Subject: Small vacuum area gripper for picking from trays

Hello,

We build packing cells and need a small vacuum area gripper with many suction cups for a robot's wrist. It lifts sheet parts, box lids and pouches out of trays. We expect to take 300 a year, as a middle-priced product.

At -0.6 bar it must hold 0.7 kg of airtight work under all cups, at rest and cups down, with a safety factor of two. With the same factor it must lift 0.5 kg at 5 m/s², or 0.2 kg if the work covers only half the gripper's length. Please tell us what it bears in sideways moves. The work can be uneven by 6 mm and slope by 10 degrees. Tray openings are 110 x 50 mm, with walls up to 25 mm above the work.

The housing must be 120 x 60 mm in plan, because our foam pad carrier also has to latch on it: a 4 mm pin mid-length on each long side, 12 mm below the top and 1 mm proud, in a recess 8 mm wide and 3 mm deep. Fittings may overhang by 5 mm. Mounting face to work is 90 mm at most, with 25 mm free above that face. The mass limit is 1 kg.

The robot has a hollow G1/2 stud, 14 mm long and tightened to 20 N m. It brings the vacuum from a pump that draws 120 l/min, measured at -0.6 bar. Crumbs of sealant sometimes come down it. Blow-off air of 1 to 2 bar comes by an 8 mm tube. Our stock of cup fittings has G1/8 internal threads, and every cup position must accept them.

Grippers are changed often, so a worn mounting thread must not scrap the housing. Cups are changed by hand. We also need two M6 threads on top for a bracket. The hall is dry, 10 to 40 °C, with paper dust and thin oil films.

We assume your usual set-up: machining, sheet metal, welding and printing in house, with moulders, foundries, coaters and pneumatics dealers outside.

Regards

**Design reasoning**

**What the brief comes down to**

- Holding 0.7 kg with a factor of two takes 0.7 x 9.81 x 2 = 13.7 N of suction.
- Lifting 0.5 kg at 5 m/s² takes 0.5 x 14.81 x 2 = 14.8 N. This case sets the number of cups.
- With half the length covered, many cups stand open and the pump must still hold -0.6 bar. There 120 l/min is 120 x 0.4 = 48 l/min of free air.
- Blow-off at 2 bar loads the housing joint harder than the work does.
- Nothing is driven. The only motions are the cups' stroke and tilt, and an air fitting that is aimed by hand.

**Filling a 110 x 50 mm tray opening**

1. **Bellows cups, 12 mm size.** Flat cups have too little stroke for work that is uneven by 6 mm. A bought bellows cup with 2.5 folds gives 7 mm and about 12 degrees of tilt. I rate it on its 5 mm waist: 19.6 mm² x 0.06 N/mm² = 1.2 N. Nitrile suits the oil films.

2. **Fourteen cups in rows of 5, 4 and 5.** Two rows of five pull 11.8 N, which is too little. A straight grid of 15 with rows 14 mm apart could make the fittings clash, since their hexagons measure 16 mm over the corners and stop at any angle. Staggering the middle row puts the nearest centres 17.2 mm apart. Fourteen cups pull 16.5 N. The lips cover 92.5 x 40.5 mm; a sixth cup in a row would make that 112.5 mm, too long for the tray.

**Holding on when half the cups are open**

3. **A fixed jet for each cup.** A ball valve in each cup would leak less, but it adds a moving part that dust can jam. A 0.8 mm jet passes 0.50 mm² x 199 m/s x 0.8 = 80 cm³/s, about 5 l/min. Work that ends at mid-length covers six cups and leaves eight open: 40 l/min against 48. With 1 mm jets they would leak about 60 l/min.

4. **The jet lies in the flat tip of the cup's spigot.** The stem behind it is wider, so a crumb from the work finds no funnel to wedge in, and blow-off pushes it away.

**Getting the housing over the tray walls**

5. **Two-piece stems.** The walls need 25 mm, the stroke 7 mm and the screw heads under the plate 6 mm: 38 mm from plate to lips. The stem and cup give 41 mm. A one-piece stem would save 14 pieces and 14 rings, but would not accept the customer's G1/8 fittings. So a double nipple goes into the plate, and a cup nipple screws onto it. Both are turned from 6061-T6 hexagon bar.

6. **Tightened from above.** No spanner fits between stems 17.2 mm apart. Each double nipple has a socket for a 5 mm key, reached from the top of the plate before the housing is closed.

**One chamber in place of drilled galleries**

7. **A milled chamber, 100 x 44 x 10 mm.** Cross-drilled galleries to 14 ports would need long holes and plugs. An open chamber is one pocket, closed by the cup plate. The plate's 3 mm register locates it and leaves 7 mm of height for air.

8. **An O-ring inside the corner screws.** An 87 x 2 mm ring lies in a closed groove 1.5 mm deep, squeezed by 0.5 mm. Walls on both sides hold it under vacuum and blow-off. At 2 bar the air pushes the plate with 5,480 mm² x 0.2 = 1.1 kN, or 275 N a screw. An M4 at 2 N m clamps with about 2.5 kN.

9. **Corner screws.** Two M6x20 come from below on one diagonal. Their holes run through the body, and the upper ends are tapped 12 mm deep as the bracket threads. Two M4x35 come from above on the other diagonal, with their heads sunk.

**A mounting thread that can be replaced**

10. **A separate flange.** A G1/2 thread cut in the body would be one piece fewer, but a worn thread would scrap the body. The flange is 40 x 40 x 8 mm, flush in a pocket. Eight millimetres hold only 4.4 pitches, so an 8 mm hub carries the thread on for the whole 14 mm stud.

11. **Four M4x14 screws, class 8.8.** At 2.5 N m each clamps with 2.5 / (0.2 x 0.004) = 3.1 kN, or 356 MPa on 8.78 mm². Class 4.8 would yield. With friction of 0.15 at a radius of 21.2 mm, they resist 39 N m against the 20 N m of mounting.

12. **A screen under the hub** catches sealant crumbs from the stud. With 1.2 mm openings, a crumb between 0.8 and 1.2 mm could pass and block a jet from behind. The openings are therefore 0.5 mm square, 0.71 mm over the diagonal. Together they measure over 100 mm², against 7 mm² for all 14 jets, so a clean screen hardly throttles the pump.

**Air and tube**

13. A bought G1/8 swivel elbow takes the 8 mm tube and stands 22.3 mm above the top. A straight fitting would send the tube up through the 25 mm limit. Once mounted, the robot's stud bars the elbow from pointing inward. There are no cables.

**Making it, at 300 a year**

- Body, cup plate and flange: milled from 6061-T6 flat bar. This quantity does not repay casting tools. The processes ask for rounded pocket corners and for holes square to the faces.
- Body anodised black, flange clear; the plate stays bright.
- Nipples: turned, 4,200 of each a year. The double nipple is also broached.
- Bought: cups, elbow, screen, O-rings, polyamide rings, screws and pins.

**Assembly**

1. Press the carrier's two pins into the body and drop in the screen.
2. Fit the flange with its O-ring and tighten its screws crosswise.
3. Screw in the elbow over its sealing ring and aim it.
4. Join each pair of nipples on the bench to 3 N m, with a ring between.
5. Screw the stems into the plate over their second rings, by key, to 3 N m.
6. Lay the chamber O-ring in its groove, fit the plate and tighten the corner screws.
7. Push on the cups. Test with all cups covered, with half covered, and on blow-off.

Screws and stem threads get medium threadlocker. To change a stem, the plate comes off.

**Check against the brief**

- 0.7 kg at rest: met by calculation, 16.5 / (2 x 9.81) = 0.84 kg.
- 0.5 kg at 5 m/s²: met by calculation, 0.55 kg.
- 0.2 kg on half the length: missed by calculation if the work ends at mid-length. Six cups lift 0.24 kg if they share the load evenly, but the centre of work 60 mm long lies 3 mm outside theirs, so the outer cups carry more. With the factor of two, stiff work puts 5.92 / 6 + 5.92 x 3.33 x 13.3 / 733 = 1.34 N on each end cup, which holds 1.18 N (733 mm² sums the cups' squared distances from their centre). The robot must therefore pick such work with 10 mm of it past mid-length: eight cups then seal, centred on the work, and carry 5.92 / 8 = 0.74 N each. This stays open until the buyer agrees to it. The lift is to be tested.
- Sideways, with friction of 0.5: 0.4 kg at 5 m/s², or 0.5 kg at 3.3 m/s². Oil films lower the friction, so this is to be tested on oily work.
- Uneven by 6 mm, sloping by 10 degrees: 7 mm and 12 degrees expected; to be tested on the bought cup. Flat work that slopes so as a whole rises 80 x 0.176 = 14 mm between the end cups, past the stroke: the robot must then tilt the gripper, which the buyer is to confirm.
- Tray opening: met, 96.6 x 44.6 mm in 110 x 50 mm with the outer cups tilted fully outward.
- Tray walls of 25 mm: met, 28 mm under the screw heads with the cups closed.
- Plan: met, 120 x 60 mm. The pins stand out 1 mm and the elbow at most 2.1 mm of the 5 mm allowed.
- Mounting face to work: met, 80.5 of 90 mm. Above the face: met, 22.3 of 25 mm.
- Mass: met, about 0.8 of 1 kg.
- Stud: met, full thread to 14.7 mm for its 14 mm. Tube: met, 8 mm push-in elbow. Carrier pins: met, 4 mm, mid-length, 12 mm below the top and 1 mm proud, in recesses 8 mm wide and 3 mm deep. M6 threads: met, two, 12 mm deep.
- The customer's G1/8 fittings: the thread fits at every position. Side by side they must measure less than 17.2 mm over the corners, which the buyer must check. An uncovered one with a bore of 2.6 mm would take all 48 l/min, so each needs a 0.8 mm jet for half-length work.
- Blow-off at 2 bar: met by calculation for the housing joint, 275 N of air load against 2.5 kN of clamping at the M4 screws; the cups' hold on their spigots is to be tested.
- Replaceable mounting thread: met, four screws.
- Pump: 40 of 48 l/min by calculation; to be tested.
- Cups changed by hand: they snap on without tools; the force is to be tested.
- Sealant crumbs from the stud: met by calculation for compact crumbs, since the screen passes at most 0.71 mm and the jets 0.8 mm. How soon the screen clogs is to be tested.
- Dust, oil and 10 to 40 °C: to be tested.
- Price: not costed; to be worked out before release. I estimate that the stems take over half the cost of the made pieces.

**Weak spots still open**

- No filter protects the jets from the work's dust, and a vacuum switch cannot see one blocked jet. Feel the blow-off at each cup; a wire clears a jet through the fitted cup.
- Work that covers only one long side may seal just five cups, and then holds less than the half-length figure. If the buyer expects such work, it needs a load limit of its own.
- The screen's fine mesh clogs sooner than a coarse one, and the flange must come off to clean it. A slim crumb can still pass it endwise and lie across a jet. Sealing the stud at its face, without thread sealant, would avoid new crumbs there; I have to ask whether the robot allows it. From below, crumbs of the work between 0.5 and 0.8 mm can pass a jet and stop at the screen.

design.py (build123d, millimetres) builds the pieces and their assembly, and ends with product, the parts list, where each made piece names the folder of its shop programs. Its other words: bodies: what moves as one, the first standing still; joins: how the copies of a body hold; joints: a tree, each at 0 in the pose drawn; order: each copy with the way it comes from, and how far; show: about six seconds of the product at work; stands: false if it is held, hung or bolted down; mounted: what a wall, door or bench holds; part_of: the larger machine; carries: the load of its use; yearly: how many are made in a year; spec: the ratings, loads, sizes and flows of such a product; turn: leaves its place by turning; drives: what moves each axis; tools: tool points with their payload.

FILE: design.py
"""Vacuum area gripper, 120 x 60 mm, with 14 bellows cups, for an outside vacuum source."""
import math

from build123d import *


# Threads: major diameter, pitch, tap drill
G12, G12_PITCH, G12_DRILL = 20.955, 1.814, 19.0  # G1/2 to ISO 228-1
G18, G18_PITCH, G18_DRILL = 9.728, 0.907, 8.8  # G1/8 to ISO 228-1
M4, M4_PITCH, M4_DRILL, M4_CLEAR = 4.0, 0.7, 3.3, 4.5
M6, M6_PITCH, M6_DRILL, M6_CLEAR = 6.0, 1.0, 5.0, 6.6
G12_MOUTH, G18_MOUTH, M4_MOUTH, M6_MOUTH = 21.6, 10, 4.4, 6.4  # 90 degree lead-ins; round each port lies a flat sealing face
POINT = 140  # drill point angle
M6_CLEAR_MOUTH = 6.9  # clears the fillet under the head
EDGE, CORNER_R = 0.3, 0.5  # edge break, and the radius of upright corners

# Footprint and cup field
LENGTH, WIDTH = 120, 60
CUP_PITCH, ROW_PITCH, CUPS_IN_ROW = 20, 14, 5
ROWS = [(0, CUPS_IN_ROW - 1), (-ROW_PITCH, CUPS_IN_ROW), (ROW_PITCH, CUPS_IN_ROW)]
STEMS = [((k - (count - 1) / 2) * CUP_PITCH, y) for y, count in ROWS for k in range(count)]
CORNER_X, M6_Y, M4_Y = 54, 24, 23
M6_CORNERS = [(-CORNER_X, -M6_Y), (CORNER_X, M6_Y)]  # screws from below
M4_CORNERS = [(CORNER_X, -M4_Y), (-CORNER_X, M4_Y)]  # screws from above

# Both O-rings lie in closed face grooves, squeezed by a quarter, and cling to the inner wall during fitting
CORD, GROOVE_W, GROOVE_H = 2, 2.8, 1.5  # fills three quarters of the groove

# Body
BODY_H, SEAM = 29.5, 1  # the chamfer of the lower edge makes the seam against the plate
CHAMBER_L, CHAMBER_W, CHAMBER_H, CHAMBER_R = 100, 44, 10, 12  # vacuum chamber
CHAMBER_LAND = 1.5  # from the chamber to its groove, which passes inside the corner screws
CHAMBER_RING_D = 87  # stretched by 1.3 % in that groove
LEAD_IN = 0.5
POCKET, RELIEF_D = 40.4, 6
THROAT_D = 19  # from the flange to the chamber
HUB_SEAT_D, HUB_SEAT_H = 26, 9.2  # takes the flange's hub, and the screen under it
FLANGE_TAP_H, FLANGE_DRILL_H = 7.2, 8.6  # blind, so that no air leaks past the screws
M6_TAP_H = 12  # from each end: the plate's screw below, a spare mounting thread above
COUNTERBORE_D, COUNTERBORE_H = 8, 4
ELBOW_AT = (-36, -5)
PORT_TAP_H = 9  # blow-off port, G1/8 to ISO 1179-1, threaded from the flat top face
RECESS_W, RECESS_DEPTH, PIN_DROP = 8, 3, 12
PIN_D, PIN_L, PIN_PROUD = 4, 10, 1  # ISO 2338; they latch the carrier of a foam pad, and are idle with cups
PIN_HOLE_D, PIN_DRILL, PIN_MOUTH, PIN_MOUTH_ANGLE = 3.97, 3.8, 4.4, 60  # a 5/32 inch reamer leaves it 0.03 tight
PIN_HOLE_H = PIN_L - PIN_PROUD - RECESS_DEPTH
PIN_DRILL_H = PIN_HOLE_H + 1

# Bought screws
PLATE_SCREW_L, BODY_SCREW_L, FLANGE_SCREW_L = 20, 35, 14

# Flange: G1/2 port to ISO 1179-1, with full thread to 14.7 deep; a stud of 14 (ISO 1179-2) ends 2 above the screen
FLANGE, FLANGE_SCREW_PITCH = 40, 30
FLANGE_H = 8
HUB_D, HUB_H = HUB_SEAT_D - 0.2, 8  # carries the thread on, and centres the flange
FLANGE_SCREWS = [(sx * FLANGE_SCREW_PITCH / 2, sy * FLANGE_SCREW_PITCH / 2) for sx, sy in ((-1, -1), (1, -1), (1, 1), (-1, 1))]
FLANGE_RING_D, GROOVE_D = 28, 28.4  # the O-ring's bore, and the inner wall of its groove

# Cup plate
PLATE_H = 10
REGISTER_H, REGISTER_PLAY = 3, 0.15  # enters the chamber and locates the plate

# Stems. They stand too close for a spanner: each is put together on the bench, by its hexagons,
# and then drawn into the plate by a key from the chamber's side; both joints take 3 N m
HEX_AF = 13.9  # drawn bar of 14 h11, for a 14 mm spanner to ISO 691
HEX_FACE_D, HEX_BEVEL_D, HEX_BEVEL = 14, 16.2, 0.6  # the corners are bevelled from the face outward
RING_D, RING_BORE, RING_T = 14, 10, 1.5  # polyamide sealing ring for G1/8
DOUBLE_HEX_H, STUD_L = 6, 8  # the usual length of a G1/8 stud; its thread is stronger than its hollow neck
PILOT_L = 0.7  # centres the sealing ring
RELIEF_G18, RELIEF_L, STUD_BEVEL = 8.3, 1.6, 0.7  # thread relief
KEY_AF, KEY_PILOT = 5.05, 5.2  # socket for a 5 mm key, in the middle, so that either end may go up
KEY_WAY_D, KEY_WAY_H, KEY_MOUTH = 6, 5, 6.6  # leads the key and the broach in from each end
NIPPLE_H = 12
NIPPLE_TAP_H, NIPPLE_DRILL_H, NIPPLE_BORE = 8, 9.5, 3
SPIGOT_D, SPIGOT_L = 5.8, 4
BARB_D, BARB_LAND, BARB_CONE, BARB_TIP_D = 6.8, 0.6, 1.2, 5
# The jet limits the leak of an uncovered cup to about 5 l/min. It lies in the spigot's flat tip, and the stem behind it is wider:
# a crumb finds no funnel to wedge in, and each blow-off throws it off. A wire reaches the jet through the fitted cup.
JET_BORE, JET_L = 0.8, 1

# Bought: bellows cup, size 12, 2.5 folds. Its waist of 5 mm pulls 1.2 N at -0.6 bar; 14 cups pull 16.5 N.
CUP_H, CUP_STROKE, CUP_TILT = 20, 7, 12
LIP_D, LIP_T, FOLD_D, WAIST_BORE = 12.5, 0.4, 12.2, 5
FOLD_PITCH, FOLD_R, WAIST_R, SHOULDER_ANGLE = 4.4, 1.1, 0.3, 50
NECK_D, NECK_FOOT_D, NECK_Z, NECK_TAPER_H = 11, 10.4, 10.6, 5
CUP_WALL = 0.6
NECK_BORE, BARB_ROOM_D = 5.2, 7  # the neck is stretched 0.6 over the spigot

# Bought: swivel push-in elbow, G1/8 for 8 mm tube
ELBOW_COLLAR_D, ELBOW_COLLAR_H, ELBOW_AF, ELBOW_CORNERS, ELBOW_HEX_H = 12, 1, 12, 13.4, 5.3
ELBOW_STUD_L, ELBOW_BORE = 7, 5.5
SWIVEL_D, SWIVEL_L, SWIVEL_PLAY = 9, 4, 0.04
ELBOW_CUBE, ELBOW_BALL_D = 15, 20.6
BARREL_D, BARREL_END, COLLET_NECK_D, COLLET_GAP, COLLET_T = 14, 21.7, 11, 1.3, 2.2
TUBE_D, TUBE_DEPTH = 8, 17  # takes tube of 8 mm to ISO 14743
ELBOW_RING_BORE, ELBOW_RING_T = 9.8, 1  # its face seal, as wide as the collar; 30 MPa at 2 N m
ELBOW_CLOCK, ELBOW_AIM = -15, 4

# Bought: disc screen, alike on both sides, trapped under the flange's hub. It guards the pump, and catches what falls down the mounting stem
SCREEN_D, SCREEN_H, SCREEN_RIM = 25.7, 1, 2.5
MESH_T, MESH_PITCH, MESH_OPEN = 0.3, 0.8, 0.5  # even over the diagonal, an opening is narrower than a jet

# Heights above the lips
NIPPLE_Z = CUP_H
DOUBLE_Z = NIPPLE_Z + NIPPLE_H + RING_T
PLATE_Z = DOUBLE_Z + DOUBLE_HEX_H + RING_T
BODY_Z = PLATE_Z + PLATE_H
TOP_Z = BODY_Z + BODY_H
FLANGE_Z = TOP_Z - FLANGE_H
ELBOW_Z = TOP_Z + ELBOW_RING_T
SWIVEL_Z = ELBOW_Z + ELBOW_COLLAR_H + ELBOW_HEX_H

UP = (Align.CENTER, Align.CENTER, Align.MIN)


def point_length(d):
    """Length of a drill's point."""
    return d / 2 / math.tan(math.radians(POINT / 2))


def revolved(outline):
    """A solid of revolution about z from (radius, z) corners."""
    with BuildPart() as solid:
        with BuildSketch(Plane.XZ) as section:
            with BuildLine():
                Polyline(*outline, close=True)
            make_face()
        revolve(section.sketch, Axis.Z)
    return solid.part


def blind_hole(mouth, d, depth, drill, drill_depth, angle=90):
    """A tapped or reamed hole from z = 0 down: lead-in, finished length, and the drilled end with its point."""
    lead_in = (mouth - d) / 2 / math.tan(math.radians(angle / 2))
    return revolved([(0, 0), (mouth / 2, 0), (d / 2, -lead_in), (d / 2, -depth), (drill / 2, -depth),
                     (drill / 2, -drill_depth), (0, -drill_depth - point_length(drill))])


def round_chamber(offset):
    """Length, width and corner radius of an outline that runs so far outside the chamber's wall."""
    return CHAMBER_L + 2 * offset, CHAMBER_W + 2 * offset, CHAMBER_R + offset


def make_body():
    """Origin in the middle of the face that seats on the cup plate."""
    floor = BODY_H - FLANGE_H
    flange_hole = blind_hole(M4_MOUTH, M4, FLANGE_TAP_H, M4_DRILL, FLANGE_DRILL_H)
    pin_hole = blind_hole(PIN_MOUTH, PIN_HOLE_D, PIN_HOLE_H, PIN_DRILL, PIN_DRILL_H, PIN_MOUTH_ANGLE)
    with BuildPart() as body:
        Box(LENGTH, WIDTH, BODY_H, align=UP)
        chamfer(body.edges().group_by(Axis.Z)[0], SEAM)
        fillet(body.edges().filter_by(Axis.Z), CORNER_R)
        chamfer(body.edges().group_by(Axis.Z)[-1], EDGE)
        # Vacuum chamber
        with BuildSketch():
            RectangleRounded(CHAMBER_L, CHAMBER_W, CHAMBER_R)
        extrude(amount=CHAMBER_H, mode=Mode.SUBTRACT)
        chamfer(body.faces().sort_by(Axis.Z)[0].inner_wires()[0].edges(), LEAD_IN)
        # O-ring groove round the chamber
        with BuildSketch():
            RectangleRounded(*round_chamber(CHAMBER_LAND + GROOVE_W))
            RectangleRounded(*round_chamber(CHAMBER_LAND), mode=Mode.SUBTRACT)
        extrude(amount=GROOVE_H, mode=Mode.SUBTRACT)
        # Flange pocket with a relief on each corner
        with BuildSketch(Plane.XY.offset(BODY_H)):
            Rectangle(POCKET, POCKET)
            with GridLocations(POCKET, POCKET, 2, 2):
                Circle(RELIEF_D / 2)
        extrude(amount=-FLANGE_H, mode=Mode.SUBTRACT)
        chamfer(body.faces().sort_by(Axis.Z)[-1].inner_wires()[0].edges(), EDGE)
        with Locations(Plane.XY.offset(floor)):
            CounterBoreHole(THROAT_D / 2, HUB_SEAT_D / 2, HUB_SEAT_H, floor)
            CounterSinkHole(HUB_SEAT_D / 2, HUB_SEAT_D / 2 + EDGE, HUB_SEAT_H, 90)
            with Locations(*FLANGE_SCREWS):
                add(flange_hole, mode=Mode.SUBTRACT)
        with Locations(Plane.XY.offset(BODY_H)):
            # Blow-off port, G1/8
            with Locations(ELBOW_AT):
                Hole(G18_DRILL / 2, BODY_H)
                CounterSinkHole(G18 / 2, G18_MOUTH / 2, PORT_TAP_H, 90)
            # Corner screws
            with Locations(*M4_CORNERS):
                CounterBoreHole(M4_CLEAR / 2, COUNTERBORE_D / 2, COUNTERBORE_H, BODY_H)
            with Locations(*M6_CORNERS):
                Hole(M6_DRILL / 2, BODY_H)
        for z, flip in ((BODY_H, 0), (0, 180)):
            with Locations(*[Location((x, y, z), (flip, 0, 0)) for x, y in M6_CORNERS]):
                CounterSinkHole(M6 / 2, M6_MOUTH / 2, M6_TAP_H, 90)
        # Side recesses with a bevelled rim, and the holes for the latch pins
        for side in (-1, 1):
            seat = Plane((0, side * (WIDTH / 2 - RECESS_DEPTH), BODY_H - PIN_DROP), x_dir=(0, 0, 1), z_dir=(0, side, 0))
            for start, depth, taper in ((0, RECESS_DEPTH, 0), (RECESS_DEPTH - EDGE, 2 * EDGE, -45)):
                with BuildSketch(seat.offset(start)):
                    with Locations((PIN_DROP, 0)):
                        SlotCenterToCenter(2 * PIN_DROP, RECESS_W)
                extrude(amount=depth, taper=taper, mode=Mode.SUBTRACT)
            with Locations(seat):
                add(pin_hole, mode=Mode.SUBTRACT)
    return body.part


def make_cup_plate():
    """Origin in the middle of the face that carries the cups."""
    height = PLATE_H + REGISTER_H
    with BuildPart() as plate:
        with BuildSketch():
            RectangleRounded(LENGTH, WIDTH, CORNER_R)
        extrude(amount=PLATE_H)
        chamfer(plate.edges().filter_by(Plane.XY), EDGE)
        # Register
        with BuildSketch(Plane.XY.offset(PLATE_H)):
            RectangleRounded(*round_chamber(-REGISTER_PLAY))
        extrude(amount=REGISTER_H)
        chamfer(plate.edges().group_by(Axis.Z)[-1], EDGE)
        for holes, d, mouth, top in ((STEMS, G18, G18_MOUTH, height), (M4_CORNERS, M4, M4_MOUTH, PLATE_H),
                                     (M6_CORNERS, M6_CLEAR, M6_CLEAR_MOUTH, PLATE_H)):
            for z, flip in ((0, 180), (top, 0)):
                with Locations(*[Location((x, y, z), (flip, 0, 0)) for x, y in holes]):
                    CounterSinkHole(d / 2, mouth / 2, top, 90)
    return plate.part


def make_flange():
    """Origin in the middle of the face that seats in the pocket. The G1/2 thread is both mount and vacuum inlet."""
    with BuildPart() as flange:
        with BuildSketch():
            RectangleRounded(FLANGE, FLANGE, CORNER_R)
        extrude(amount=FLANGE_H)
        chamfer(flange.edges().filter_by(Plane.XY), EDGE)
        # Hub
        with BuildSketch():
            Circle(HUB_D / 2)
        extrude(amount=-HUB_H)
        chamfer(flange.edges().group_by(Axis.Z)[0], EDGE)
        with Locations(Location((0, 0, FLANGE_H)), Location((0, 0, -HUB_H), (180, 0, 0))):
            CounterSinkHole(G12 / 2, G12_MOUTH / 2, FLANGE_H + HUB_H, 90)
        with Locations(*[(x, y, FLANGE_H) for x, y in FLANGE_SCREWS]):
            CounterSinkHole(M4_CLEAR / 2, M4_CLEAR / 2 + EDGE, FLANGE_H, 90)
        # O-ring groove
        with BuildSketch():
            Circle(GROOVE_D / 2 + GROOVE_W)
            Circle(GROOVE_D / 2, mode=Mode.SUBTRACT)
        extrude(amount=GROOVE_H, mode=Mode.SUBTRACT)
    return flange.part


def hexagon_outline(height):
    """A stem's hexagon from z = 0 up: its corners are bevelled at both ends."""
    return [(HEX_FACE_D / 2, 0), (HEX_BEVEL_D / 2, HEX_BEVEL), (HEX_BEVEL_D / 2, height - HEX_BEVEL), (HEX_FACE_D / 2, height)]


def make_double_nipple():
    """G1/8 male, alike at both ends. Origin under the hexagon."""
    stud = [(G18 / 2, 0), (G18 / 2, PILOT_L), (RELIEF_G18 / 2, PILOT_L), (RELIEF_G18 / 2, PILOT_L + RELIEF_L),
            (G18 / 2, PILOT_L + RELIEF_L), (G18 / 2, STUD_L - STUD_BEVEL), (G18 / 2 - STUD_BEVEL, STUD_L), (0, STUD_L)]
    top, length = DOUBLE_HEX_H + STUD_L, DOUBLE_HEX_H + 2 * STUD_L
    turned = revolved([(r, -z) for r, z in reversed(stud)] + hexagon_outline(DOUBLE_HEX_H) + [(r, DOUBLE_HEX_H + z) for r, z in stud])
    way_in = revolved([(0, 0), (KEY_MOUTH / 2, 0), (KEY_WAY_D / 2, (KEY_WAY_D - KEY_MOUTH) / 2), (KEY_WAY_D / 2, -KEY_WAY_H),
                       (0, -KEY_WAY_H - point_length(KEY_WAY_D))])
    with BuildPart() as nipple:
        with BuildSketch(Plane.XY.offset(-STUD_L)):
            RegularPolygon(HEX_AF / 2, 6, major_radius=False)
        extrude(amount=length)
        add(turned, mode=Mode.INTERSECT)
        # Air passage and key socket
        with Locations(Location((0, 0, top)), Location((0, 0, -STUD_L), (180, 0, 0))):
            add(way_in, mode=Mode.SUBTRACT)
        with Locations((0, 0, top)):
            Hole(KEY_PILOT / 2, length)
        with BuildSketch(Plane.XY.offset(-STUD_L)):
            RegularPolygon(KEY_AF / 2, 6, major_radius=False)
        extrude(amount=length, mode=Mode.SUBTRACT)
    return nipple.part


def make_cup_nipple():
    """G1/8 female above; below, a headed spigot for the cup, with the restrictor's jet in its tip. Origin under the hexagon."""
    tip = -SPIGOT_L - BARB_LAND - BARB_CONE
    turned = revolved([(0, tip), (BARB_TIP_D / 2, tip), (BARB_D / 2, tip + BARB_CONE), (BARB_D / 2, -SPIGOT_L), (SPIGOT_D / 2, -SPIGOT_L),
                       (SPIGOT_D / 2, 0), *hexagon_outline(NIPPLE_H), (0, NIPPLE_H)])
    socket = blind_hole(G18_MOUTH, G18, NIPPLE_TAP_H, G18_DRILL, NIPPLE_DRILL_H)
    bore = revolved([(0, tip + JET_L), (NIPPLE_BORE / 2, tip + JET_L + point_length(NIPPLE_BORE)), (NIPPLE_BORE / 2, NIPPLE_H), (0, NIPPLE_H)])
    with BuildPart() as nipple:
        with BuildSketch(Plane.XY.offset(tip)):
            RegularPolygon(HEX_AF / 2, 6, major_radius=False)
        extrude(amount=NIPPLE_H - tip)
        add(turned, mode=Mode.INTERSECT)
        # Air passage and jet
        add(bore, mode=Mode.SUBTRACT)
        with Locations((0, 0, NIPPLE_H)):
            add(socket, mode=Mode.SUBTRACT)
            Hole(JET_BORE / 2, NIPPLE_H - tip)
    return nipple.part


def make_cup_bellows():
    """The cup's moving part, lip and folds, at its free length. Origin in the middle of the lip."""
    half = FOLD_PITCH / 2
    crest_centre, waist_centre = FOLD_D / 2 - FOLD_R, WAIST_BORE / 2 + CUP_WALL + WAIST_R
    run = crest_centre - waist_centre
    slope = math.atan2(half, run) - math.asin((FOLD_R + WAIST_R) / math.hypot(half, run))  # each flank is tangent to a crest and a waist

    def skin(crest_r, waist_r, shoulder, neck_r):
        """Corners from the lip up, as (radius, z, fillet): waist, crest, waist, top crest, and the shoulder that rises to the neck."""
        waist, crest = waist_centre - waist_r / math.sin(slope), crest_centre + crest_r / math.sin(slope)
        reach, lean = crest_r / math.sin((slope + shoulder) / 2), (slope - shoulder) / 2
        top_r, top_z = crest_centre + reach * math.cos(lean), 4 * half + reach * math.sin(lean)
        return [(waist, half, waist_r), (crest, 2 * half, crest_r), (waist, 3 * half, waist_r), (top_r, top_z, crest_r),
                (neck_r, top_z + (top_r - neck_r) * math.tan(shoulder), CUP_WALL), (neck_r, NECK_Z, 0)]

    outer = [(LIP_D / 2, 0, 0), (LIP_D / 2, LIP_T, 0), *skin(FOLD_R, WAIST_R, math.radians(SHOULDER_ANGLE), NECK_FOOT_D / 2)]
    inner = [(LIP_D / 2 - LIP_T, 0, 0), *skin(FOLD_R - CUP_WALL, WAIST_R + CUP_WALL, slope, BARB_ROOM_D / 2)]
    with BuildPart() as bellows:
        with BuildSketch(Plane.XZ) as wall:
            with BuildLine():
                Polyline(*[(r, z) for r, z, _ in outer + inner[::-1]], close=True)
            make_face()
            for r, z, radius in outer + inner:
                if radius:
                    fillet(wall.vertices().sort_by_distance((r, z, 0))[0], radius)
        revolve(axis=Axis.Z)
    return bellows.part


def make_cup_neck():
    """The cup's fixed part, which snaps over the spigot's head. Same origin as the bellows."""
    catch = CUP_H - SPIGOT_L
    return revolved([(BARB_ROOM_D / 2, NECK_Z), (NECK_FOOT_D / 2, NECK_Z), (NECK_D / 2, NECK_Z + NECK_TAPER_H), (NECK_D / 2, CUP_H),
                     (NECK_BORE / 2 + LEAD_IN, CUP_H), (NECK_BORE / 2, CUP_H - LEAD_IN), (NECK_BORE / 2, catch), (BARB_ROOM_D / 2, catch)])


def make_sealing_ring(d, bore, thickness):
    with BuildPart() as ring:
        Cylinder(d / 2, thickness, align=UP)
        Cylinder(bore / 2, thickness, align=UP, mode=Mode.SUBTRACT)
    return ring.part


def make_flange_oring():
    """At its free size, so it reaches into the faces that squeeze it."""
    with BuildPart() as ring:
        Torus((FLANGE_RING_D + CORD) / 2, CORD / 2)
    return ring.part


def make_chamber_oring():
    """A round O-ring as it lies along its groove's inner wall, with the cord at its free size."""
    length, width, radius = round_chamber(CHAMBER_LAND + CORD / 2)
    with BuildSketch() as outline:
        RectangleRounded(length, width, radius)
    with BuildPart() as ring:
        with BuildSketch(Plane.YZ.offset(length / 2 - radius)):
            with Locations((width / 2, 0)):
                Circle(CORD / 2)
        sweep(path=outline.wire())
    return ring.part


def make_inlet_screen():
    """Wire mesh in a flat rim."""
    window = SCREEN_D / 2 - SCREEN_RIM
    count = int(2 * window / MESH_PITCH)
    openings = [p for p in GridLocations(MESH_PITCH, MESH_PITCH, count, count) if p.position.length < window - MESH_OPEN]
    with BuildPart() as screen:
        Cylinder(SCREEN_D / 2, SCREEN_H, align=UP)
        with Locations(Location((0, 0, SCREEN_H)), Location((0, 0, 0), (180, 0, 0))):
            Hole(window, (SCREEN_H - MESH_T) / 2)
        with BuildSketch():
            with Locations(*openings):
                Rectangle(MESH_OPEN, MESH_OPEN)
        extrude(amount=SCREEN_H, mode=Mode.SUBTRACT)
    return screen.part


def make_elbow_stud():
    """The elbow's fixed part. Origin under the collar."""
    hex_top = ELBOW_COLLAR_H + ELBOW_HEX_H
    turned = revolved([(ELBOW_BORE / 2, -ELBOW_STUD_L), (G18 / 2 - STUD_BEVEL, -ELBOW_STUD_L), (G18 / 2, STUD_BEVEL - ELBOW_STUD_L), (G18 / 2, 0),
                       (ELBOW_COLLAR_D / 2, 0), (ELBOW_COLLAR_D / 2, ELBOW_COLLAR_H),
                       (ELBOW_CORNERS / 2, ELBOW_COLLAR_H + EDGE), (ELBOW_CORNERS / 2, hex_top - EDGE), (ELBOW_COLLAR_D / 2, hex_top),
                       (SWIVEL_D / 2, hex_top), (SWIVEL_D / 2, hex_top + SWIVEL_L), (ELBOW_BORE / 2, hex_top + SWIVEL_L)])
    with BuildPart() as stud:
        add(turned)
        with BuildSketch(Plane.XY.offset(ELBOW_COLLAR_H)):
            Circle(ELBOW_CORNERS)
            RegularPolygon(ELBOW_AF / 2, 6, major_radius=False, mode=Mode.SUBTRACT)
        extrude(amount=ELBOW_HEX_H, mode=Mode.SUBTRACT)
    return stud.part


def make_elbow_head():
    """The elbow's turning part: a cube with ball corners, the barrel and the release collet. Origin on its seat."""
    centre = ELBOW_CUBE / 2
    collet = BARREL_END + COLLET_GAP
    mouth = collet + COLLET_T
    barrel = revolved([(0, 0), (BARREL_D / 2, 0), (BARREL_D / 2, BARREL_END - EDGE), (BARREL_D / 2 - EDGE, BARREL_END), (COLLET_NECK_D / 2, BARREL_END),
                       (COLLET_NECK_D / 2, collet), (BARREL_D / 2, collet), (BARREL_D / 2, mouth - EDGE), (BARREL_D / 2 - EDGE, mouth), (0, mouth)])
    along_barrel = Plane((0, 0, centre), z_dir=(-1, 0, 0))
    with BuildPart() as head:
        with Locations((0, 0, centre)):
            Box(ELBOW_CUBE, ELBOW_CUBE, ELBOW_CUBE)
            Sphere(ELBOW_BALL_D / 2, rotation=(0, 0, 45), mode=Mode.INTERSECT)
        with Locations(along_barrel):
            add(barrel)
        with Locations(along_barrel.offset(mouth)):
            CounterSinkHole(TUBE_D / 2, TUBE_D / 2 + EDGE, TUBE_DEPTH, 90)
            Hole(ELBOW_BORE / 2, mouth)
        Cylinder((SWIVEL_D + SWIVEL_PLAY) / 2, SWIVEL_L, align=UP, mode=Mode.SUBTRACT)
        Cylinder(TUBE_D / 2, centre + TUBE_D / 2, align=UP, mode=Mode.SUBTRACT)
    return head.part


def shank(d, length):
    """A screw's plain shank, pointing down from z = 0."""
    bevel = 0.12 * d
    return revolved([(0, 0), (d / 2, 0), (d / 2, bevel - length), (d / 2 - bevel, -length), (0, -length)])


def make_cap_screw(d, length, head_d, key):
    """ISO 4762."""
    stem = shank(d, length)
    with BuildPart() as screw:
        Cylinder(head_d / 2, d, align=UP)
        chamfer(screw.edges().group_by(Axis.Z)[-1], d / 10)
        with BuildSketch(Plane.XY.offset(d)):
            RegularPolygon(key / 2, 6, major_radius=False)
        extrude(amount=-0.55 * d, mode=Mode.SUBTRACT)
        add(stem)
    return screw.part


def make_lobed_cap_screw(d, length, head_d=10, rim_r=0.7, socket_d=5.6, lobe_d=1.7, socket_h=2.4):
    """ISO 14579, with a T30 socket."""
    stem = shank(d, length)
    with BuildPart() as screw:
        Cylinder(head_d / 2, d, align=UP)
        fillet(screw.edges().group_by(Axis.Z)[-1], rim_r)
        with BuildSketch(Plane.XY.offset(d)):
            Circle(socket_d / 2)
            with PolarLocations(socket_d / 2, 6):
                Circle(lobe_d / 2, mode=Mode.SUBTRACT)
        extrude(amount=-socket_h, mode=Mode.SUBTRACT)
        add(stem)
    return screw.part


def make_pan_screw(d, length, head_d=8, rim_h=1.9, head_h=3.1, socket_d=3.9, lobe_d=1.2, socket_h=1.7):
    """ISO 14583, with a T20 socket."""
    stem = shank(d, length)
    with BuildPart() as screw:
        with BuildSketch(Plane.XZ) as head:
            with BuildLine():
                Polyline((0, head_h), (0, 0), (head_d / 2, 0), (head_d / 2, rim_h))
                TangentArc((0, head_h), (head_d / 2, rim_h), tangent=(1, 0))
            make_face()
            fillet(head.vertices().sort_by_distance((head_d / 2, rim_h, 0))[0], LEAD_IN)
        revolve(axis=Axis.Z)
        with BuildSketch(Plane.XY.offset(head_h)):
            Circle(socket_d / 2)
            with PolarLocations(socket_d / 2, 6):
                Circle(lobe_d / 2, mode=Mode.SUBTRACT)
        extrude(amount=-socket_h, mode=Mode.SUBTRACT)
        add(stem)
    return screw.part


def make_side_pin():
    """ISO 2338."""
    with BuildPart() as pin:
        Cylinder(PIN_D / 2, PIN_L, align=UP)
        chamfer(pin.edges().filter_by(GeomType.CIRCLE), PIN_D / 10)
    return pin.part


if __name__ == "__main__":
    double_nipple, cup_nipple, ring = make_double_nipple(), make_cup_nipple(), make_sealing_ring(RING_D, RING_BORE, RING_T)
    neck, bellows = make_cup_neck(), make_cup_bellows()
    plate_screw, body_screw = make_lobed_cap_screw(M6, PLATE_SCREW_L), make_cap_screw(M4, BODY_SCREW_L, 7, 3)
    flange_screw, side_pin = make_pan_screw(M4, FLANGE_SCREW_L), make_side_pin()
    assembly = Compound(children=[
        Location((0, 0, BODY_Z)) * make_body(),  # Body-1
        Location((0, 0, PLATE_Z)) * make_cup_plate(),  # Cup plate-1
        Location((0, 0, BODY_Z + GROOVE_H / 2)) * make_chamber_oring(),  # Chamber O-ring-1
        Location((0, 0, FLANGE_Z)) * make_flange(),  # Flange-1
        Location((0, 0, FLANGE_Z + GROOVE_H / 2)) * make_flange_oring(),  # Flange O-ring-1
        Location((0, 0, FLANGE_Z - HUB_SEAT_H)) * make_inlet_screen(),  # Inlet screen-1
        *[Location((x, y, TOP_Z)) * flange_screw for x, y in FLANGE_SCREWS],  # Flange screw
        *[Location((x, y, PLATE_Z), (180, 0, 0)) * plate_screw for x, y in M6_CORNERS],  # Plate screw
        *[Location((x, y, TOP_Z - COUNTERBORE_H)) * body_screw for x, y in M4_CORNERS],  # Body screw
        *[Location((0, side * (WIDTH / 2 + PIN_PROUD), TOP_Z - PIN_DROP), (side * 90, 0, 0)) * side_pin for side in (-1, 1)],  # Side pin
        Location((*ELBOW_AT, ELBOW_Z), (0, 0, ELBOW_CLOCK)) * make_elbow_stud(),  # Elbow stud-1
        Location((*ELBOW_AT, SWIVEL_Z), (0, 0, ELBOW_AIM)) * make_elbow_head(),  # Elbow head-1
        Location((*ELBOW_AT, TOP_Z)) * make_sealing_ring(ELBOW_COLLAR_D, ELBOW_RING_BORE, ELBOW_RING_T),  # Elbow sealing ring-1
        *[Location((x, y, DOUBLE_Z)) * double_nipple for x, y in STEMS],  # Double nipple
        *[Location((x, y, z - RING_T)) * ring for z in (PLATE_Z, DOUBLE_Z) for x, y in STEMS],  # Sealing ring
        *[Location((x, y, NIPPLE_Z)) * cup_nipple for x, y in STEMS],  # Cup nipple
        *[Location((x, y, 0)) * neck for x, y in STEMS],  # Bellows neck
        *[Location((x, y, 0)) * bellows for x, y in STEMS],  # Suction cup
    ])

NUMBERS = range(1, len(STEMS) + 1)


def copies(piece, numbers=NUMBERS):
    return [f"{piece}-{n}" for n in numbers]


def thread(male, d, pitch, z0, z1, at=(0, 0)):
    return {"male": male, "d": d, "pitch": pitch, "from": [*at, z0], "to": [*at, z1]}


def pressed(stroke):
    """All cups on flat work."""
    return {f"cup {n}.{motion}": value for n in NUMBERS for motion, value in (("slide", stroke), ("turn", 0))}


def on_a_bag():
    """All cups on work that is crowned along the rows: the middle ones close fully, the outer ones tilt fully."""
    radius = max(x for x, _ in STEMS) / math.radians(CUP_TILT)
    return {f"cup {n}.{motion}": round(value, 1) for n, (x, _) in zip(NUMBERS, STEMS)
            for motion, value in (("slide", CUP_STROKE - x * x / (2 * radius)), ("turn", math.degrees(x / radius)))}


ALUMINIUM = "aluminium 6061-T6"
CUP = {"bought": "bellows suction cup 12 mm, 2.5 folds, NBR 55 Shore A", "material": "rubber NBR", "finish": "#666d77 rubber"}
ELBOW = "swivel push-in elbow fitting G1/8 for 8 mm tube, nickel-plated brass"
ABOVE, BELOW = [0, 0, 1], [0, 0, -1]
# Rated as such grippers are: at rest, cups down, airtight work under all of them, with a safety factor of 2.
PAYLOAD_KG, PULL_OFF_N = 0.7, 49
TUBE_MOUTH = [ELBOW_AT[0] - BARREL_END * math.cos(math.radians(ELBOW_AIM)), ELBOW_AT[1] - BARREL_END * math.sin(math.radians(ELBOW_AIM)),
              SWIVEL_Z + ELBOW_CUBE / 2]

product = {
    "name": "Vacuum area gripper 120 x 60 with 14 bellows suction cups",
    "yearly": 300,
    "pieces": {
        "Body": {"folder": "body", "material": ALUMINIUM, "finish": "#38353b anodised aluminium",
                 "threads": [thread(False, G18, G18_PITCH, BODY_H, BODY_H - PORT_TAP_H, ELBOW_AT)]},
        "Cup plate": {"folder": "cup_plate", "material": ALUMINIUM, "finish": "aluminium",
                      "threads": [thread(False, G18, G18_PITCH, 0, PLATE_H + REGISTER_H, at) for at in STEMS]},
        "Flange": {"folder": "flange", "material": ALUMINIUM, "finish": "#c6c8c6 anodised aluminium",
                   "threads": [thread(False, G12, G12_PITCH, FLANGE_H, -HUB_H)]},
        "Double nipple": {"folder": "double_nipple", "material": ALUMINIUM, "finish": "aluminium",
                          "threads": [thread(True, G18, G18_PITCH, -PILOT_L - RELIEF_L, -STUD_L),
                                      thread(True, G18, G18_PITCH, DOUBLE_HEX_H + PILOT_L + RELIEF_L, DOUBLE_HEX_H + STUD_L)]},
        "Cup nipple": {"folder": "cup_nipple", "material": ALUMINIUM, "finish": "aluminium",
                       "threads": [thread(False, G18, G18_PITCH, NIPPLE_H, NIPPLE_H - NIPPLE_TAP_H)]},
        # Neck and bellows are one rubber moulding: there are 14 cups, each listed as a fixed and a moving part
        "Bellows neck": {**CUP, "grams": 0.7},
        "Suction cup": {**CUP, "grams": 0.4},
        "Sealing ring": {"bought": f"polyamide sealing ring for G1/8, {RING_BORE} x {RING_D} x {RING_T}", "material": "PA6", "finish": "#a9b0bb plastic", "grams": 0.13},
        "Chamber O-ring": {"bought": f"O-ring {CHAMBER_RING_D} x {CORD}, NBR 70 Shore A", "material": "rubber NBR", "finish": "black rubber", "grams": 1.1},
        "Flange O-ring": {"bought": f"ORING {FLANGE_RING_D}x{CORD}", "material": "rubber NBR"},
        "Elbow sealing ring": {"bought": f"polyamide sealing ring of the G1/8 elbow, {ELBOW_RING_BORE} x {ELBOW_COLLAR_D} x {ELBOW_RING_T}", "material": "PA6",
                               "finish": "#a9b0bb plastic", "grams": 0.04},
        "Inlet screen": {"bought": f"rimmed filter disc for a {HUB_SEAT_D} mm seat, stainless mesh with {MESH_OPEN} mm openings", "material": "stainless steel 304", "finish": "stainless steel", "grams": 1.8},
        # One fitting; its grip ring, tube seal and swivel seal are inside it and undrawn
        "Elbow stud": {"bought": ELBOW, "material": "brass", "finish": "nickel", "grams": 8,
                       "threads": [thread(True, G18, G18_PITCH, 0, -ELBOW_STUD_L)]},
        "Elbow head": {"bought": ELBOW, "material": "brass", "finish": "nickel", "grams": 27},
        # The gripper hangs on these four screws, which are tightened to 2.5 N m
        "Flange screw": {"bought": f"ISO14583 M4x{FLANGE_SCREW_L} hexalobular pan head screw, class 8.8", "material": "steel", "finish": "zinc steel", "grams": 2.3,
                         "threads": [thread(True, M4, M4_PITCH, 0, -FLANGE_SCREW_L)]},
        "Plate screw": {"bought": f"ISO14579 M6x{PLATE_SCREW_L} hexalobular socket cap screw", "material": "steel", "finish": "zinc steel", "grams": 6.9,
                        "threads": [thread(True, M6, M6_PITCH, 0, -PLATE_SCREW_L)]},
        "Body screw": {"bought": f"ISO4762 M4x{BODY_SCREW_L}", "finish": "stainless steel"},
        "Side pin": {"bought": f"ISO2338 {PIN_D}x{PIN_L}", "finish": "stainless steel"},
    },
    "bodies": {"gripper": ["Body-1"], "elbow": ["Elbow head-1"], **{f"cup {n}": [f"Suction cup-{n}"] for n in NUMBERS}},
    "joins": [["Side pin-1", "Body-1", "press"], ["Side pin-2", "Body-1", "press"],
              *[[f"Bellows neck-{n}", f"Cup nipple-{n}", "snap"] for n in NUMBERS]],
    "joints": [*[{"name": f"cup {n}", "type": "turn-slide", "on": "gripper", "moves": f"cup {n}", "at": [x, y, NECK_Z], "axis": ABOVE,
                  "about": [0, 1, 0], "range": {"slide": [0, CUP_STROKE], "turn": [-CUP_TILT, CUP_TILT]}} for n, (x, y) in zip(NUMBERS, STEMS)],
               # Aimed by hand, and kept by its seal's friction and the tube. Once mounted, the robot's stem bars it from pointing inward
               {"name": "elbow swivel", "type": "hinge", "on": "gripper", "moves": "elbow", "at": [*ELBOW_AT, SWIVEL_Z], "axis": ABOVE}],
    # Nothing is electric. Supply: vacuum, -0.6 bar, at the G1/2 port; blow-off, 1 to 2 bar, at the elbow. Dust filter, valves and switch belong to the cell.
    "drives": [],
    # Screws and both threads of each stem go in with a drop of medium threadlocker, which isn't listed as a join
    "order": [
        {"put": ["Body-1"]},
        {"put": ["Side pin-1"], "from": [0, -1, 0], "travel": 15},
        {"put": ["Side pin-2"], "from": [0, 1, 0], "travel": 15},
        {"put": ["Inlet screen-1"], "from": ABOVE, "travel": 20},
        {"group": "flange", "steps": [{"put": ["Flange-1"]}, {"put": ["Flange O-ring-1"], "from": BELOW, "travel": 10}]},
        {"put": ["@flange"], "from": ABOVE, "travel": 15},
        {"put": copies("Flange screw", range(1, 5)), "from": ABOVE, "travel": 20},
        {"group": "fitting", "steps": [{"put": ["Elbow stud-1", "Elbow head-1"]}, {"put": ["Elbow sealing ring-1"], "from": BELOW, "travel": 10}]},
        {"put": ["@fitting"], "from": ABOVE, "travel": 15},
        {"put": ["Chamber O-ring-1"], "from": BELOW, "travel": 10},
        {"group": "plate", "steps": [
            {"put": ["Cup plate-1"]},
            *[step for n in NUMBERS for step in (
                {"group": f"stem {n}", "steps": [
                    {"put": [f"Double nipple-{n}"]},
                    {"put": [f"Sealing ring-{len(STEMS) + n}"], "from": BELOW, "travel": 12},
                    {"put": [f"Cup nipple-{n}"], "from": BELOW, "travel": 15},
                    {"put": [f"Sealing ring-{n}"], "from": ABOVE, "travel": 12}]},
                {"put": [f"@stem {n}"], "from": BELOW, "travel": 40})]]},
        {"put": ["@plate"], "from": BELOW, "travel": 20},
        {"put": copies("Plate screw", (1, 2)), "from": BELOW, "travel": 25},
        {"put": copies("Body screw", (1, 2)), "from": ABOVE, "travel": 40},
        *[{"put": [f"Bellows neck-{n}", f"Suction cup-{n}"], "from": BELOW, "travel": 15} for n in NUMBERS],
    ],
    "show": [{"move": {"elbow swivel": 40}, "seconds": 0.6},
             {"move": pressed(2), "seconds": 0.6}, {"move": pressed(CUP_STROKE), "seconds": 0.5}, {"move": pressed(CUP_STROKE), "seconds": 0.7},
             {"move": pressed(0), "seconds": 0.5},
             {"move": on_a_bag(), "seconds": 1.2}, {"move": on_a_bag(), "seconds": 0.7},
             {"move": pressed(0), "seconds": 0.6}, {"move": {"elbow swivel": 0}, "seconds": 0.6}],
    "tools": [{"on": "Cup plate-1", "at": [0, 0, 0], "payload_kg": PAYLOAD_KG}],
    "carries": [{"on": copies("Bellows neck"), "newtons": PULL_OFF_N}],
    "stands": False, "mounted": ["Flange-1"], "part_of": "robot arm",
    "spec": {
        "grams": 800,
        "loads": [{"in": "Body-1", "bar": 2}],
        "mates": [["Flange-1", "G1/2"], ["Body-1", "G1/8"]],
        "flows": [{"of": "vacuum", "bar": -0.6, "in": [*STEMS[1], FOLD_PITCH / 2], "out": [0, 0, TOP_Z - 1], "bore": MESH_OPEN},
                  {"of": "air", "bar": 2, "in": TUBE_MOUTH, "out": [*STEMS[0], FOLD_PITCH / 2], "bore": JET_BORE}],
    },
}
